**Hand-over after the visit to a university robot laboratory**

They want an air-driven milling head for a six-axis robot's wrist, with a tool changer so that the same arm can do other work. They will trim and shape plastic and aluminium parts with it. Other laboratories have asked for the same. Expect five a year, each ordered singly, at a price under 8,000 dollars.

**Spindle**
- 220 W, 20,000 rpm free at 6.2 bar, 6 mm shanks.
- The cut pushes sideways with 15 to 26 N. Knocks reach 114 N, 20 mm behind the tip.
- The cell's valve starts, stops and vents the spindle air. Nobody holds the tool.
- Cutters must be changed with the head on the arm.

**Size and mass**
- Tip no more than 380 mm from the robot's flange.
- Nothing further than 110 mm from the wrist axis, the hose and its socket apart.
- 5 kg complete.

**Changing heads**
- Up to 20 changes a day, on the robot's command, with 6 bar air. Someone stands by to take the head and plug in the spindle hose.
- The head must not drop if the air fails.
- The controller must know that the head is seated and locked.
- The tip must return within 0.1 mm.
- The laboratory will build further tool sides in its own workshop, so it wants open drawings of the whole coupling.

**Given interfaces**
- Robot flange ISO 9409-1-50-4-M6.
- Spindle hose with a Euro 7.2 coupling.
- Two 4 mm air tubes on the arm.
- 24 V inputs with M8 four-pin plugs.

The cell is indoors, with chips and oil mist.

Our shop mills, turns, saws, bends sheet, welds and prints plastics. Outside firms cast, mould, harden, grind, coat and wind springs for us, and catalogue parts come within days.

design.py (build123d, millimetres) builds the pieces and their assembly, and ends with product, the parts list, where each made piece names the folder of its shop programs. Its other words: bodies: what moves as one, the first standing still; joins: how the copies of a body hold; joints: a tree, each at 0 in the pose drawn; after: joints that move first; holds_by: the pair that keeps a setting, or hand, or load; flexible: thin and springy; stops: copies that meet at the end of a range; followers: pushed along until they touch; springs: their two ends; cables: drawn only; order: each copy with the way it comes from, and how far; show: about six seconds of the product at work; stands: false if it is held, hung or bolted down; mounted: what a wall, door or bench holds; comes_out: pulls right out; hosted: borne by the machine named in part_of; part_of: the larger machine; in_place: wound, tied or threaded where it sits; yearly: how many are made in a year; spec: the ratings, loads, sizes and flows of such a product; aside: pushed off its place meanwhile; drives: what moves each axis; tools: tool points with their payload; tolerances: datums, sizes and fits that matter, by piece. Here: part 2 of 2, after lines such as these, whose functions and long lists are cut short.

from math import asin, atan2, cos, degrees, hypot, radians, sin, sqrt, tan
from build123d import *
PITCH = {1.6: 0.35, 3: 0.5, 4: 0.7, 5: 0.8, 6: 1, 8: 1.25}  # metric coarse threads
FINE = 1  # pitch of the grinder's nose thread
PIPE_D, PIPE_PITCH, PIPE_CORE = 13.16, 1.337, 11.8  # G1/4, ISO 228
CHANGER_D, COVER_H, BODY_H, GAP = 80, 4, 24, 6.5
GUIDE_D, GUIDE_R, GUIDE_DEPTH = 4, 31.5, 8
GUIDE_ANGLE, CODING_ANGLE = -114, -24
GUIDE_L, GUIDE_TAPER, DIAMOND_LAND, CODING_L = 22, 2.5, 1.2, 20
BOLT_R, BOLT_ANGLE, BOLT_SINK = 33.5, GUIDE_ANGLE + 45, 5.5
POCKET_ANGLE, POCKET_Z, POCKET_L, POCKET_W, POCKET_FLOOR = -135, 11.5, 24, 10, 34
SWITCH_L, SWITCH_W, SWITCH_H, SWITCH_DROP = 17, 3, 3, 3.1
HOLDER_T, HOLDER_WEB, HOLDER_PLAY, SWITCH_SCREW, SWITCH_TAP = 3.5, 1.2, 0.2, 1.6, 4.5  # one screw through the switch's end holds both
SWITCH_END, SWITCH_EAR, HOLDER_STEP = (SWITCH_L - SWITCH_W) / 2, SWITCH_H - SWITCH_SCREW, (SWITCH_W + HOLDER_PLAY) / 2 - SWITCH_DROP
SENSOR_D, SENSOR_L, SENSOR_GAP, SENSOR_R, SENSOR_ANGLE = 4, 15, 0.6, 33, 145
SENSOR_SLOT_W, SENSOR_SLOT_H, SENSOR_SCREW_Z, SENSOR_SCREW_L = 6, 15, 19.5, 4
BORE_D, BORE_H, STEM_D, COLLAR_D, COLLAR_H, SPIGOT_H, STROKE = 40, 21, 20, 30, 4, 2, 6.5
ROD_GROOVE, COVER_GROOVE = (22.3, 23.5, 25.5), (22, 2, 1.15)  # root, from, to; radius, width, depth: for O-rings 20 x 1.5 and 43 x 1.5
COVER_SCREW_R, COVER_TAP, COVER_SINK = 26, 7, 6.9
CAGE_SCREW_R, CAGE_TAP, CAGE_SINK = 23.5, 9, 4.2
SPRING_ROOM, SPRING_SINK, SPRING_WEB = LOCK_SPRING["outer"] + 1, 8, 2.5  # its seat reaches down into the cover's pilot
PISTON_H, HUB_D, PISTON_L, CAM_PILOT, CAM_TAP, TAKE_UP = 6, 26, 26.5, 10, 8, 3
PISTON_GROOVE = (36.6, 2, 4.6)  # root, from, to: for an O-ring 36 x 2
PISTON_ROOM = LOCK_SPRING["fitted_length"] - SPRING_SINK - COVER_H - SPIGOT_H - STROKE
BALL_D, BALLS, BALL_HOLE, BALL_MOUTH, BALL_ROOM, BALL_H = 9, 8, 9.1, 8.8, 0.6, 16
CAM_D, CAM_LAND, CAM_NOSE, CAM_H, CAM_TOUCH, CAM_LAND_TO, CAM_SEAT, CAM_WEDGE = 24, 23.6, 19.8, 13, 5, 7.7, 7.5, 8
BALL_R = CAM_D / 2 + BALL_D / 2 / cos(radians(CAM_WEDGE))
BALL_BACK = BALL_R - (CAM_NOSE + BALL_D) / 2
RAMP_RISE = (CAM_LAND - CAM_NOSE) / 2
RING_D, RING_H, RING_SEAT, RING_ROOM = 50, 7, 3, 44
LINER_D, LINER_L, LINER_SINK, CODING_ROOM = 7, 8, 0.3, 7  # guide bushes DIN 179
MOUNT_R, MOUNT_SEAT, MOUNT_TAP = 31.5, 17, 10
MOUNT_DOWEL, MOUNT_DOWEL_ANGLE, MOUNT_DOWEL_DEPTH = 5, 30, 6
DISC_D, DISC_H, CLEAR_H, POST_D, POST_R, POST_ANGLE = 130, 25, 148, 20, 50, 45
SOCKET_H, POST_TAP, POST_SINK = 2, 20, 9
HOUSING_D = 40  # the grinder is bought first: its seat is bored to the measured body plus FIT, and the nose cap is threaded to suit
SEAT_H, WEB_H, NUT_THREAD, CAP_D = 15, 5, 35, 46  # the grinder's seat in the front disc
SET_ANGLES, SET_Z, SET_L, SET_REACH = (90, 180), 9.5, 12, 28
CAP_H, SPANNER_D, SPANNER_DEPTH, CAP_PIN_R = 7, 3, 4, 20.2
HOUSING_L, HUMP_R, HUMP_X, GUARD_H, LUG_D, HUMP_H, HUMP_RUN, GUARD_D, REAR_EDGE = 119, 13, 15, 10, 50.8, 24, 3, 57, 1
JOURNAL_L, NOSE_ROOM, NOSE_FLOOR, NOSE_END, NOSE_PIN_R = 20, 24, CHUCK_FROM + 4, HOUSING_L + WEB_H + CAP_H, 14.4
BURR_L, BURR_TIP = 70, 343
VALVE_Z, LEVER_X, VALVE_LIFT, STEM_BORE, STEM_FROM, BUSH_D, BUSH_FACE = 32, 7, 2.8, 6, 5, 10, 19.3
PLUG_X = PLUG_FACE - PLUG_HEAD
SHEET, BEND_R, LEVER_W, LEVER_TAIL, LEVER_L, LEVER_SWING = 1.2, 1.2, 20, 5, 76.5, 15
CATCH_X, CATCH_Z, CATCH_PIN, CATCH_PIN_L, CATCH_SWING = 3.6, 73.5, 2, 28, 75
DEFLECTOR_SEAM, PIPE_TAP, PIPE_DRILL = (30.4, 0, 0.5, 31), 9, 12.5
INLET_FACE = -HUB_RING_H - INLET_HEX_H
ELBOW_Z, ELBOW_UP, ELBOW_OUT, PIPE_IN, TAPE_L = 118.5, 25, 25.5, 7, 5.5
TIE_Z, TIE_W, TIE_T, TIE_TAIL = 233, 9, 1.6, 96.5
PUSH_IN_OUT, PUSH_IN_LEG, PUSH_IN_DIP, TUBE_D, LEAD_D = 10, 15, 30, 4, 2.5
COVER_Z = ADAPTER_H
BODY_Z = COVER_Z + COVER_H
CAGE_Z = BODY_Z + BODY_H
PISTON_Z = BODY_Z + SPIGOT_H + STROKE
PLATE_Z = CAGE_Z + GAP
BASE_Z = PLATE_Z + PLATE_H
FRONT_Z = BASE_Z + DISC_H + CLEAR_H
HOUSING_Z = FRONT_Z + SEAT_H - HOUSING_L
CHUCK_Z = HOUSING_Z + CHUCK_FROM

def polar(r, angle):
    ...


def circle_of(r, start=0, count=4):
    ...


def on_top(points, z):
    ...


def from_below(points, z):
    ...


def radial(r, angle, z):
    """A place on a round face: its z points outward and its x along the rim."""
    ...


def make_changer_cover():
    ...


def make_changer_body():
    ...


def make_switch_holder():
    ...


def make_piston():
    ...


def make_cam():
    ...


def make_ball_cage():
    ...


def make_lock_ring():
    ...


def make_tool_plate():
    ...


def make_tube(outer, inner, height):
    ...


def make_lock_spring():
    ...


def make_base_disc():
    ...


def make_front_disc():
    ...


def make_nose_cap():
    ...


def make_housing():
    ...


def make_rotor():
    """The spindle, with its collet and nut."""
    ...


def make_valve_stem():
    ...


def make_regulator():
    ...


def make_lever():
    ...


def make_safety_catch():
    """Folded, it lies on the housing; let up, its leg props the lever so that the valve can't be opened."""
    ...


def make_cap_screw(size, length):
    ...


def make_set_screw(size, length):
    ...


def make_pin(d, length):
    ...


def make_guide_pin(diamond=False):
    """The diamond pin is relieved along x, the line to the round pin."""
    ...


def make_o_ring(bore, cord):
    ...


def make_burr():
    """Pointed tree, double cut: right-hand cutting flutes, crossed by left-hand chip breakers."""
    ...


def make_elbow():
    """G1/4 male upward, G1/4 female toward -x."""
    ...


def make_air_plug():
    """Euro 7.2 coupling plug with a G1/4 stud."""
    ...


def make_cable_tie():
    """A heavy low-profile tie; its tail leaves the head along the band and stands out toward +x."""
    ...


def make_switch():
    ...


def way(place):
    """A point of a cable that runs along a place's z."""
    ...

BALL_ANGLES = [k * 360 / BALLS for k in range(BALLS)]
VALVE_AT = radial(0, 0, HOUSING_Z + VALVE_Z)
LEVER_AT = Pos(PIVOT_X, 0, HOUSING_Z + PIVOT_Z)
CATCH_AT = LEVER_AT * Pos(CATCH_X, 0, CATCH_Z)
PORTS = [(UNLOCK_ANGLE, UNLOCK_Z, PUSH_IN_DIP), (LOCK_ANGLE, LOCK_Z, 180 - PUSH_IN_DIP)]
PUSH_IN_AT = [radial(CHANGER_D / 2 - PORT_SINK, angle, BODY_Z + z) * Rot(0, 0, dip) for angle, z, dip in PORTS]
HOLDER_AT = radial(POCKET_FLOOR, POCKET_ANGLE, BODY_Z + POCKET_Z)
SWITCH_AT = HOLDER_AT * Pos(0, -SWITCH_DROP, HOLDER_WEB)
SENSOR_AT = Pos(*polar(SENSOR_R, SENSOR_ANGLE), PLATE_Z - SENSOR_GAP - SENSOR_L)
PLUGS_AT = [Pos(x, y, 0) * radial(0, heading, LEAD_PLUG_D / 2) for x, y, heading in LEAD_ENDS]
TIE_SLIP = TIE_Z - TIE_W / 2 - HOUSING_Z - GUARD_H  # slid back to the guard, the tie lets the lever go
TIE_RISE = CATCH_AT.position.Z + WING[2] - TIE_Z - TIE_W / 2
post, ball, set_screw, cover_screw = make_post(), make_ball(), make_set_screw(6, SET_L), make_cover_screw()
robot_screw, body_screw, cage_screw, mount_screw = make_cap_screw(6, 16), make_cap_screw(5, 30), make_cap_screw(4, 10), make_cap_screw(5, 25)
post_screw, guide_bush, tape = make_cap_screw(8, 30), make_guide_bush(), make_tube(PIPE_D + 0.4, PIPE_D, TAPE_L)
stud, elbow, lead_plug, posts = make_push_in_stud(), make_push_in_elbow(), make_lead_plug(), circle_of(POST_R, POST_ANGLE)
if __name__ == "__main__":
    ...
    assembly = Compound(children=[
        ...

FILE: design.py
        Pos(0, 0, COVER_Z) * make_changer_cover(),  # Changer cover-1
        Pos(0, 0, BODY_Z - COVER_GROOVE[2] / 2) * make_o_ring(43, 1.5),  # Cover O-ring-1
        *[at * cover_screw for at in from_below(circle_of(COVER_SCREW_R, GUIDE_ANGLE), COVER_Z + 0.09)],  # Cover screw
        Pos(0, 0, BODY_Z) * make_changer_body(),  # Changer body-1
        *[at * body_screw for at in on_top(circle_of(BOLT_R, BOLT_ANGLE), CAGE_Z - BOLT_SINK)],  # Body screw
        Rot(0, 0, GUIDE_ANGLE) * Pos(GUIDE_R, 0, CAGE_Z - GUIDE_DEPTH) * make_guide_pin(),  # Guide pin-1
        Rot(0, 0, GUIDE_ANGLE) * Pos(-GUIDE_R, 0, CAGE_Z - GUIDE_DEPTH) * make_guide_pin(diamond=True),  # Diamond pin-1
        Pos(*polar(GUIDE_R, CODING_ANGLE), CAGE_Z - GUIDE_DEPTH) * make_pin(GUIDE_D, CODING_L),  # Coding pin-1
        Pos(0, 0, CAGE_Z) * make_ball_cage(),  # Ball cage-1
        *[at * cage_screw for at in on_top(circle_of(CAGE_SCREW_R, BOLT_ANGLE), PLATE_Z - CAGE_SINK)],  # Cage screw
        *[Pos(*polar(BALL_R, angle), CAGE_Z + BALL_H) * ball for angle in BALL_ANGLES],  # Ball
        Pos(0, 0, COVER_Z - SPRING_SINK) * make_lock_spring(),  # Lock spring-1
        Pos(0, 0, PISTON_Z) * make_piston(),  # Piston-1
        Pos(0, 0, PISTON_Z + sum(PISTON_GROOVE[1:]) / 2) * make_o_ring(36, 2),  # Piston O-ring-1
        Pos(0, 0, BODY_Z + sum(ROD_GROOVE[1:]) / 2) * make_o_ring(STEM_D, 1.5),  # Rod O-ring-1
        Pos(0, 0, PISTON_Z + PISTON_H) * make_tube(34, HUB_D, 3),  # Ring magnet-1
        Pos(0, 0, PISTON_Z + PISTON_L) * make_cam(),  # Cam-1
        Pos(0, 0, PISTON_Z + PISTON_L + CAM_SEAT) * make_cap_screw(5, 12),  # Cam screw-1
        *[at * stud for at in PUSH_IN_AT],  # Push-in stud
        *[at * elbow for at in PUSH_IN_AT],  # Push-in elbow
        HOLDER_AT * make_switch_holder(),  # Switch holder-1
        SWITCH_AT * make_switch(),  # Piston switch-1
        SWITCH_AT * Pos(SWITCH_END, 0, SWITCH_EAR) * make_cap_screw(SWITCH_SCREW, 6),  # Switch screw-1
        SENSOR_AT * make_pin(SENSOR_D, SENSOR_L),  # Seat switch-1
        radial(SENSOR_R + SENSOR_D / 2 + SENSOR_SCREW_L, SENSOR_ANGLE, BODY_Z + SENSOR_SCREW_Z) * make_set_screw(3, SENSOR_SCREW_L),  # Seat switch screw-1
        *[at * lead_plug for at in PLUGS_AT],  # Lead plug
        Pos(0, 0, PLATE_Z) * make_tool_plate(),  # Tool plate-1
        Pos(0, 0, PLATE_Z + RING_SEAT) * make_lock_ring(),  # Lock ring-1
        *[at * guide_bush for at in on_top(circle_of(GUIDE_R, GUIDE_ANGLE, 2), PLATE_Z + LINER_SINK)],  # Guide bush
        Pos(0, 0, BASE_Z) * make_base_disc(),  # Base disc-1
        Pos(*polar(MOUNT_R, MOUNT_DOWEL_ANGLE), BASE_Z - MOUNT_DOWEL_DEPTH) * make_pin(MOUNT_DOWEL, 2 * MOUNT_DOWEL_DEPTH),  # Base dowel-1
        *[at * mount_screw for at in on_top(circle_of(MOUNT_R), BASE_Z + MOUNT_SEAT)],  # Mount screw
        *[at * post for at in on_top(posts, BASE_Z + DISC_H - SOCKET_H)],  # Post
        *[at * post_screw for at in from_below(posts, BASE_Z + POST_SINK) + on_top(posts, FRONT_Z + DISC_H - POST_SINK)],  # Post screw
        Pos(0, 0, FRONT_Z) * make_front_disc(),  # Front disc-1
        *[radial(HOUSING_D / 2 + SET_L, angle, FRONT_Z + SET_Z) * set_screw for angle in SET_ANGLES],  # Set screw
        Pos(0, 0, HOUSING_Z) * make_housing(),  # Housing-1
        Pos(0, 0, CHUCK_Z) * make_rotor(),  # Rotor-1
        VALVE_AT * make_valve_stem(),  # Valve stem-1
        VALVE_AT * Pos(0, 0, PLUG_X) * make_regulator(),  # Regulator-1
        LEVER_AT * make_lever(),  # Lever-1
        CATCH_AT * make_safety_catch(),  # Safety catch-1
        Pos(0, 0, FRONT_Z + SEAT_H + WEB_H) * make_nose_cap(),  # Nose cap-1
        Pos(0, 0, BURR_TIP - BURR_L) * make_burr(),  # Burr-1
        Pos(0, 0, TIE_Z) * make_cable_tie(),  # Cable tie-1
        Pos(0, 0, ELBOW_Z) * make_elbow(),  # Elbow-1
        radial(ELBOW_OUT - PIPE_IN, 180, ELBOW_Z) * make_air_plug(),  # Air plug-1
        *[at * tape for at in (Pos(0, 0, HOUSING_Z + INLET_FACE - TAPE_L), radial(ELBOW_OUT, 180, ELBOW_Z))],  # Thread tape
    ])


def copies(name, count):
    return [f"{name}-{k + 1}" for k in range(count)]


def thread(male, d, pitch, z1, z2):
    return {"male": male, "d": d, "pitch": pitch, "from": [0, 0, z1], "to": [0, 0, z2]}


def made(name, material, finish, **more):
    return {name: {"folder": name.lower().replace(" ", "_"), "material": material, "finish": finish, **more}}


def put(names, side, travel):
    return {"put": [names] if isinstance(names, str) else names, "from": list(side), "travel": travel}


def balls_at(place):
    return {f"ball {k + 1}": place for k in range(BALLS)}


def balls_by(shift):
    return {f"Ball-{k + 1}": [*polar(shift, a), 0] for k, a in enumerate(BALL_ANGLES)}


ALUMINIUM, ALLOY, HARD = "aluminium 6061-T6", "alloy steel 42CrMo4", "bearing steel 100Cr6"
GRINDER = "straight die grinder, air vane motor 220 W, 20000 rpm at 6.2 bar, 6 mm collet, G1/4 inlet, safety lever, speed regulator, rear exhaust"
OLIVE, BLACK = "#625a4a anodised", "black anodised"
ABOVE, BELOW, LEFT, RIGHT, FRONT = (0, 0, 1), (0, 0, -1), (-1, 0, 0), (1, 0, 0), (0, -1, 0)
LEVER_PIVOT, CATCH_PIVOT, VALVE_MIDDLE = list(LEVER_AT.position), list(CATCH_AT.position), list(VALVE_AT.position)
PINS = ["Guide pin-1", "Diamond pin-1", "Coding pin-1"]
PISTON = ["Piston-1", "Piston O-ring-1", "Ring magnet-1", "Cam-1", "Cam screw-1"]
TOOL = ["Tool plate-1", "Lock ring-1", *copies("Guide bush", 2), "Base disc-1", "Base dowel-1", *copies("Mount screw", 4), *copies("Post", 4), *copies("Post screw", 8), "Front disc-1",
        *copies("Set screw", 2), "Housing-1", "Nose cap-1", "Elbow-1", "Air plug-1", *copies("Thread tape", 2)]

product = {
    "name": "Pneumatic milling head with tool changer",
    "yearly": 5,  # a laboratory's own tool, built singly
    "pieces": {
        **made("Adapter flange", ALUMINIUM, "aluminium"),
        **made("Changer cover", ALUMINIUM, OLIVE),
        **made("Changer body", ALUMINIUM, OLIVE),
        **made("Switch holder", ALUMINIUM, "aluminium"),
        **made("Piston", ALUMINIUM, "#c8cacc anodised"),
        **made("Cam", HARD, "steel"),
        **made("Ball cage", ALLOY, "blackened steel"),
        **made("Lock ring", HARD, "steel"),
        **made("Lock spring", "spring steel", "steel"),
        **made("Tool plate", ALUMINIUM, "#857b62 anodised"),
        **made("Base disc", ALUMINIUM, "aluminium"),
        **made("Front disc", ALUMINIUM, "aluminium"),
        **made("Post", ALUMINIUM, "aluminium"),
        **made("Nose cap", ALUMINIUM, BLACK, threads=[thread(False, NUT_THREAD, FINE, 0, CAP_H)]),
        # One grinder of 600 g: its housing, which holds the motor, and the parts that move on it
        "Housing": {"bought": GRINDER, "finish": BLACK, "material": "aluminium", "grams": 473, "threads": [
            thread(True, NUT_THREAD, FINE, HOUSING_L, NOSE_END), thread(False, PIPE_D, PIPE_PITCH, INLET_FACE, INLET_FACE + PIPE_TAP)]},
        "Rotor": {"bought": GRINDER, "finish": "blackened steel", "material": ALLOY, "grams": 94},
        "Valve stem": {"bought": GRINDER, "finish": "stainless steel", "material": "stainless steel 303", "grams": 5},
        "Regulator": {"bought": GRINDER, "finish": "brass", "material": "brass", "grams": 3},
        "Lever": {"bought": GRINDER, "finish": "stainless steel", "material": "stainless steel 304", "grams": 23},
        "Safety catch": {"bought": GRINDER, "finish": "#b5202c plastic", "material": "PA6", "grams": 2},
        "Robot screw": {"bought": "ISO4762 M6x16", "hosted": True},
        "Body screw": {"bought": "ISO4762 M5x30", "finish": "blackened steel"},
        "Cage screw": {"bought": "ISO4762 M4x10", "finish": "blackened steel"},
        "Cam screw": {"bought": "ISO4762 M5x12"},
        "Mount screw": {"bought": "ISO4762 M5x25"},
        "Post screw": {"bought": "ISO4762 M8x30"},
        "Switch screw": {"bought": "ISO4762 M1.6x6", "finish": "blackened steel"},
        "Cover screw": {"bought": "ISO10642 M3x10"},
        "Set screw": {"bought": "ISO4026 M6x12"},
        "Seat switch screw": {"bought": "ISO4026 M3x4"},
        "Robot dowel": {"bought": "ISO2338 6x12"},
        "Changer dowel": {"bought": "ISO2338 4x16"},
        "Guide pin": {"bought": "locating pin 4 m6 x 22, round, tapered nose, hardened and ground", "finish": "steel", "material": HARD, "grams": 2},
        "Diamond pin": {"bought": "locating pin 4 m6 x 22, diamond, tapered nose, hardened and ground", "finish": "steel", "material": HARD, "grams": 1.8},
        "Guide bush": {"bought": "bush DIN 179 A 4 x 7 x 8, hardened and ground", "finish": "steel", "material": HARD, "grams": 1.6},
        "Coding pin": {"bought": "ISO2338 4x20"},
        "Base dowel": {"bought": "ISO2338 5x12"},
        "Ball": {"bought": "BALL 9"},
        "Piston O-ring": {"bought": "ORING 36x2", "material": "rubber NBR"},
        "Rod O-ring": {"bought": "ORING 20x1.5", "material": "rubber NBR"},
        "Cover O-ring": {"bought": "ORING 43x1.5", "material": "rubber NBR"},
        "Ring magnet": {"bought": "NdFeB ring magnet 34 x 26 x 3", "finish": "nickel", "material": "NdFeB", "grams": 8},
        "Piston switch": {"bought": "programmable magnetic switch 24 V, bar 17 x 3 x 3, two-axis Hall, two taught windows in 12 mm, repeats to 0.1, PNP, four-core lead",
                          "finish": "black plastic", "material": "PA6-GF30", "grams": 1},
        "Seat switch": {"bought": "inductive switch 4 x 15, flush, 24 V PNP, 0.8 mm on any metal, three-core lead", "finish": "stainless steel", "material": "stainless steel 303", "grams": 2},
        "Lead plug": {"bought": "M8 four-pin plug, moulded on", "finish": "black plastic", "material": "PVC", "grams": 4},
        "Push-in stud": {"bought": "push-in swivel elbow M5 for 4 mm tube, O-ring sealed, 10 bar", "finish": "nickel", "material": "brass", "grams": 3, "threads": [thread(True, 5, PITCH[5], 0, -4)]},
        "Push-in elbow": {"bought": "push-in swivel elbow M5 for 4 mm tube, O-ring sealed, 10 bar", "finish": "black plastic", "material": "PBT-GF30", "grams": 3},
        "Elbow": {"bought": "pipe elbow G1/4 male to G1/4 female", "finish": "nickel", "material": "brass", "grams": 34, "threads": [
            thread(True, PIPE_D, PIPE_PITCH, 10, ELBOW_UP), {"male": False, "d": PIPE_D, "pitch": PIPE_PITCH, "from": [-ELBOW_OUT, 0, 0], "to": [10 - ELBOW_OUT, 0, 0]}]},
        "Air plug": {"bought": "coupling plug Euro 7.2, G1/4 male", "finish": "blackened steel", "material": "steel", "grams": 27, "threads": [thread(True, PIPE_D, PIPE_PITCH, 0, PIPE_IN + TAPE_L)]},
        "Thread tape": {"bought": "PTFE thread seal tape", "finish": "white plastic", "material": "PTFE", "grams": 0.1, "flexible": True},
        "Burr": {"bought": "carbide burr, pointed tree 12 x 25, 6 mm shank, double cut", "finish": "steel", "material": "tungsten carbide", "grams": 32},
        "Cable tie": {"bought": "cable tie 9 x 290, releasable", "finish": "black plastic", "material": "PA6", "grams": 6},
    },
    # With the head off, the press fit alone keeps the lock ring on its shoulder
    "tolerances": {"Tool plate": {"features": [{"at": [RING_D / 2, 0, RING_SEAT + RING_H / 2], "size": "H7"}]}},
    "bodies": {
        "frame": ["Adapter flange-1"],
        "piston": PISTON,
        **{f"ball {k + 1}": [f"Ball-{k + 1}"] for k in range(BALLS)},
        "head": TOOL,
        "rotor": ["Rotor-1", "Burr-1"],
        "lever": ["Lever-1"],
        "catch": ["Safety catch-1"],
        "valve": ["Valve stem-1"],
        "regulator": ["Regulator-1"],
        "tie": ["Cable tie-1"],
    },
    "joins": [
        ["Robot dowel-1", "Adapter flange-1", "press"],
        ["Changer dowel-1", "Adapter flange-1", "press"],
        *[[pin, "Changer body-1", "press"] for pin in PINS],
        *[[bush, "Tool plate-1", "press"] for bush in copies("Guide bush", 2)],
        ["Ring magnet-1", "Piston-1", "glue"],
        ["Lock ring-1", "Tool plate-1", "press"],
        ["Base dowel-1", "Base disc-1", "press"],
        ["Burr-1", "Rotor-1", "clamp"],  # the grinder's nut shuts its collet on the shank
        *[[f"Push-in elbow-{k}", f"Push-in stud-{k}", "press"] for k in (1, 2)],  # as sold it swivels stiffly on its O-ring, kept by a snap ring
        ["Thread tape-1", "Elbow-1", "tie"],  # the tape is wound into the thread too; only what shows is drawn
        ["Thread tape-2", "Air plug-1", "tie"],
    ],
    "joints": [
        # With the head on, the balls wedge the piston at 0; with the head off it runs on to its stop
        {"name": "lock", "type": "slide", "on": "frame", "moves": "piston", "at": [0, 0, PISTON_Z], "axis": ABOVE, "range": [-STROKE, TAKE_UP],
         "after": {"release": 25, **balls_at(BALL_ROOM)}},
        # The balls are latches without springs, and stay where they are pushed: out by the cam, in by the lock ring's seat as the head is drawn off
        *[{"name": f"ball {k + 1}", "type": "slide", "on": "frame", "moves": f"ball {k + 1}", "at": [*polar(BALL_R, a), CAGE_Z + BALL_H], "axis": [*polar(1, a), 0],
           "range": [-BALL_BACK, BALL_ROOM], "after": {"lock": -STROKE, "release": 25}} for k, a in enumerate(BALL_ANGLES)],
        # Locked, the balls hold the head; unlocked, a hand or a tool stand carries it
        {"name": "release", "type": "slide", "on": "frame", "moves": "head", "at": [0, 0, PLATE_Z], "axis": ABOVE, "range": [0, 25],
         "after": {"lock": -STROKE, **balls_at(-BALL_BACK)}, "comes_out": True, "holds_by": "hand"},
        {"name": "spindle", "type": "hinge", "on": "head", "moves": "rotor", "at": [0, 0, CHUCK_Z], "axis": ABOVE},
        {"name": "tie", "type": "slide", "on": "head", "moves": "tie", "at": [0, 0, TIE_Z], "axis": BELOW, "range": [-TIE_RISE, TIE_SLIP], "holds_by": ["Cable tie-1", "Lever-1"]},
        # The grinder's own springs lift stem, lever and catch, and its regulator stays set by the friction of its seal
        {"name": "throttle", "type": "hinge", "on": "head", "moves": "lever", "at": LEVER_PIVOT, "axis": [0, 1, 0], "range": [0, LEVER_SWING], "after": {"tie": TIE_SLIP}},
        {"name": "catch", "type": "hinge", "on": "lever", "moves": "catch", "at": CATCH_PIVOT, "axis": [0, 1, 0], "range": [0, CATCH_SWING], "after": {"tie": TIE_SLIP, "throttle": LEVER_SWING}},
        {"name": "valve", "type": "slide", "on": "head", "moves": "valve", "at": VALVE_MIDDLE, "axis": RIGHT, "range": [0, VALVE_LIFT]},
        {"name": "regulator", "type": "hinge", "on": "head", "moves": "regulator", "at": VALVE_MIDDLE, "axis": RIGHT, "holds_by": ["Regulator-1", "Housing-1"]},
    ],
    "stops": [
        {"joint": "lock", "at": -STROKE, "between": ["Piston-1", "Changer cover-1"]},
        {"joint": "lock", "at": TAKE_UP, "between": ["Piston-1", "Changer body-1"]},
        *[{"joint": f"ball {k + 1}", "at": at, "between": [f"Ball-{k + 1}", stop]} for k in range(BALLS) for at, stop in ((-BALL_BACK, "Cam-1"), (BALL_ROOM, "Ball cage-1"))],
        {"joint": "release", "at": 0, "between": ["Tool plate-1", "Ball cage-1"]},
        {"joint": "tie", "at": -TIE_RISE, "between": ["Cable tie-1", "Safety catch-1"]},
        {"joint": "tie", "at": TIE_SLIP, "between": ["Cable tie-1", "Housing-1"]},
        {"joint": "throttle", "at": 0, "between": ["Safety catch-1", "Housing-1"]},
        {"joint": "throttle", "at": LEVER_SWING, "between": ["Lever-1", "Housing-1"]},
        {"joint": "catch", "at": CATCH_SWING, "between": ["Safety catch-1", "Lever-1"]},
    ],
    "followers": [
        {"joint": "valve", "between": ["Valve stem-1", "Lever-1"], "toward": 1},
    ],
    "springs": [
        {"copy": "Lock spring-1", "from": ["frame", [0, 0, COVER_Z - SPRING_SINK]], "to": ["piston", [0, 0, PISTON_Z + PISTON_ROOM]]},
    ],
    "drives": [
        # The grinder at 6.2 bar: rated at its greatest power, peak when stalled, speed when running free
        {"joint": "spindle", "by": ["Housing-1", "Rotor-1"], "rated": 0.2, "peak": 0.4, "speed": 120000, "brake": False},
        # Double-acting, at 6 bar. Rated: unlocking, 940 mm2 less the spring's 174 N and the seals' drag. Peak: locking, 1260 mm2, to which the spring adds
        {"joint": "lock", "by": ["Changer body-1", "Piston-1"], "rated": 360, "peak": 750, "speed": 50, "brake": False},
    ],
    "tools": [{"on": "Burr-1", "at": [0, 0, BURR_TIP], "payload_kg": 0}],
    # Supply, from the cell's valves and the robot's controller:
    #   spindle air  6.2 bar, oiled, 450 l/min running: coupling plug, elbow, the grinder's inlet; the cell's stop circuit shuts and vents it
    #   changer air  6 bar from a two-coil 5/2 valve, which keeps its side at a stop: a 4 mm tube to the unlock port and one to the lock port
    #   24 V, 40 mA  a lead to each switch, read by three inputs of the controller. The piston switch gives "open" at the stroke's end, and
    #                "locked" within 0.5 of the place taught with the head on (0.07 at the seat); on a chip, on the land or run on without a head
    #                it gives neither. The robot moves off, and the spindle gets air, only on "locked" and the seat switch together
    "cables": [
        {"d": TUBE_D, "finish": "#d9dcdc plastic", "through": [
            way(PUSH_IN_AT[0] * radial(PUSH_IN_LEG, 180, PUSH_IN_OUT)), ["frame", [17, -53, 33], [-0.5, -0.35, -0.8]], ["frame", [6, -58, 3], [-0.2, 0, -1]]]},
        {"d": TUBE_D, "finish": "#d9dcdc plastic", "through": [
            way(PUSH_IN_AT[1] * radial(PUSH_IN_LEG, 180, PUSH_IN_OUT)), ["frame", [16, 51, 22], [-0.45, 0.25, -0.85]], ["frame", [11, 52, 3], [-0.1, 0, -1]]]},
        {"d": LEAD_D, "finish": "black rubber", "through": [
            way(SWITCH_AT * Pos(-SWITCH_END, 0, SWITCH_H)), ["frame", [-26, -34, 29], [0.5, -0.3, -0.8]], way(PLUGS_AT[0])]},
        {"d": LEAD_D, "finish": "black rubber", "through": [
            way(SENSOR_AT * Rot(180, 0, 0)), way(radial(CHANGER_D / 2 + 1, SENSOR_ANGLE, BODY_Z + 7)), ["frame", [-46, 18, 44], [-0.3, -0.95, 0]],
            ["frame", [-44, -4, 39], [0.3, -0.85, -0.4]], ["frame", [-37, -20, 23], [0.15, -0.4, -0.9]], way(PLUGS_AT[1])]},
    ],
    # Medium thread locker goes on every screw and the nose cap
    "order": [
        {"put": ["Adapter flange-1"]},
        put("Robot dowel-1", BELOW, 14),
        put(copies("Robot screw", 4), ABOVE, 35),
        put("Changer dowel-1", ABOVE, 10),
        {"group": "piston", "steps": [
            {"put": ["Piston-1"]},
            put("Ring magnet-1", ABOVE, 25),
            put("Piston O-ring-1", ABOVE, 30)]},
        {"group": "ball cage", "steps": [  # grease keeps the balls in their holes until the cam is in
            {"put": ["Ball cage-1"]},
            *[{"put": [f"Ball-{k + 1}"], "path": [[*polar(-BALL_R, a), 0], [0, 0, 15]]} for k, a in enumerate(BALL_ANGLES)]]},
        {"group": "cover", "steps": [{"put": ["Changer cover-1"]}, put("Cover O-ring-1", ABOVE, 6)]},
        {"group": "changer", "steps": [
            {"put": ["Changer body-1"]},
            put(PINS, ABOVE, 12),
            put("Rod O-ring-1", ABOVE, 8),
            put("@piston", BELOW, 40),
            put("@ball cage", ABOVE, 30),
            put(copies("Cage screw", 4), ABOVE, 25),
            {**put("Cam-1", ABOVE, 16), "aside": balls_by(BALL_ROOM - 0.01)},
            put("Cam screw-1", ABOVE, 25),
            put("Seat switch-1", BELOW, 32),
            put("Seat switch screw-1", (*polar(1, SENSOR_ANGLE), 0), 8),
            put("Lock spring-1", BELOW, 30),
            put("@cover", BELOW, 20),
            put(copies("Cover screw", 4), BELOW, 15)]},
        put("@changer", ABOVE, 15),
        put(copies("Body screw", 4), ABOVE, 40),
        *[put([f"Push-in stud-{k + 1}", f"Push-in elbow-{k + 1}"], (*polar(1, angle), 0), 10) for k, (angle, z, dip) in enumerate(PORTS)],
        *[put(name, (*polar(1, POCKET_ANGLE), 0), 20) for name in ("Switch holder-1", "Piston switch-1", "Switch screw-1")],
        put(copies("Lead plug", 2), FRONT, 10),
        {"group": "air plug", "steps": [{"put": ["Air plug-1"]}, {"put": ["Thread tape-2"], "in_place": "wound"}]},
        {"group": "air inlet", "steps": [{"put": ["Elbow-1"]}, put("@air plug", LEFT, 12), {"put": ["Thread tape-1"], "in_place": "wound"}]},
        {"group": "grinder", "steps": [  # as sold, less its own cap
            {"put": ["Housing-1", "Rotor-1", "Valve stem-1", "Regulator-1", "Lever-1", "Safety catch-1"]},
            put("@air inlet", BELOW, 12),
            {"put": ["Cable tie-1"], "in_place": "tied"}]},
        {"group": "nose", "steps": [
            {"put": ["Front disc-1"]},
            put("@grinder", BELOW, 55),
            put("Nose cap-1", ABOVE, 35),
            *[put(f"Set screw-{k + 1}", (*polar(1, angle), 0), 48) for k, angle in enumerate(SET_ANGLES)]]},
        {"group": "tool plate", "steps": [{"put": ["Tool plate-1"]}, put("Lock ring-1", ABOVE, 20), put(copies("Guide bush", 2), BELOW, 10)]},
        {"group": "head", "steps": [
            {"put": ["Base disc-1"]},
            put("Base dowel-1", BELOW, 10),
            put(copies("Post", 4), ABOVE, 6),
            put(copies("Post screw", 8)[:4], BELOW, 42),
            put("@tool plate", BELOW, 10),
            put(copies("Mount screw", 4), ABOVE, 36),
            put("@nose", ABOVE, 150),
            put(copies("Post screw", 8)[4:], ABOVE, 42),
            put("Burr-1", ABOVE, 34)]},
        # Air draws the piston back for the coupling
        {**put("@head", ABOVE, 20), "aside": {**balls_by(-BALL_BACK), **{name: [0, 0, -STROKE] for name in PISTON}}},
    ],
    "show": [
        {"move": {"spindle": 1080}, "seconds": 1.5, "steady": True},
        {"move": {"tie": TIE_SLIP}, "seconds": 0.5},
        {"move": {"throttle": LEVER_SWING}, "seconds": 0.3},
        {"move": {"catch": CATCH_SWING, "lock": -STROKE}, "seconds": 0.3},
        {"move": {"release": BALL_BACK, **balls_at(-BALL_BACK)}, "seconds": 0.2},  # the ring's 45 degree seat pushes the balls in
        {"move": {"release": 25}, "seconds": 0.5},
        {"move": {"release": 0}, "seconds": 0.7},
        {"move": {"lock": RAMP_RISE - STROKE, **balls_at(RAMP_RISE - BALL_BACK)}, "seconds": 0.2},  # the cam's 45 degree ramp drives them out
        {"move": {"catch": 0, "lock": 0, **balls_at(0)}, "seconds": 0.3},  # and its wedge draws the head down
        {"move": {"throttle": 0}, "seconds": 0.3},
        {"move": {"tie": 0, "spindle": 1440}, "seconds": 0.5},
        {"move": {"spindle": 2520}, "seconds": 1.5, "steady": True},
    ],
    "stands": False,
    "mounted": ["Adapter flange-1"],
    "part_of": "six-axis industrial robot",
    "spec": {
        "grams": 4100,
        "size": [None, DISC_D, BURR_TIP],
        "work": [{"drive": "throttle", "by": "finger", "out": "valve", "travel": VALVE_LIFT, "newtons": 26}],
        "mates": [["Adapter flange-1", "PCD 50"], ["Housing-1", "G1/4"]],
        "loads": [{"on": "Burr-1", "newtons": 114, "way": [1, 0, 0], "at": [0, 0, BURR_TIP - 20]}, {"joint": "spindle", "newton_metres": 0.4},
                  {"in": "Housing-1", "bar": 6.2}, {"in": "Changer body-1", "bar": 6}],
        "flows": [{"of": "air", "bar": 6.2, "in": [-58, 0, ELBOW_Z], "out": [0, 0, HOUSING_Z + INLET_FACE + PIPE_TAP], "bore": 4}],
    },
}
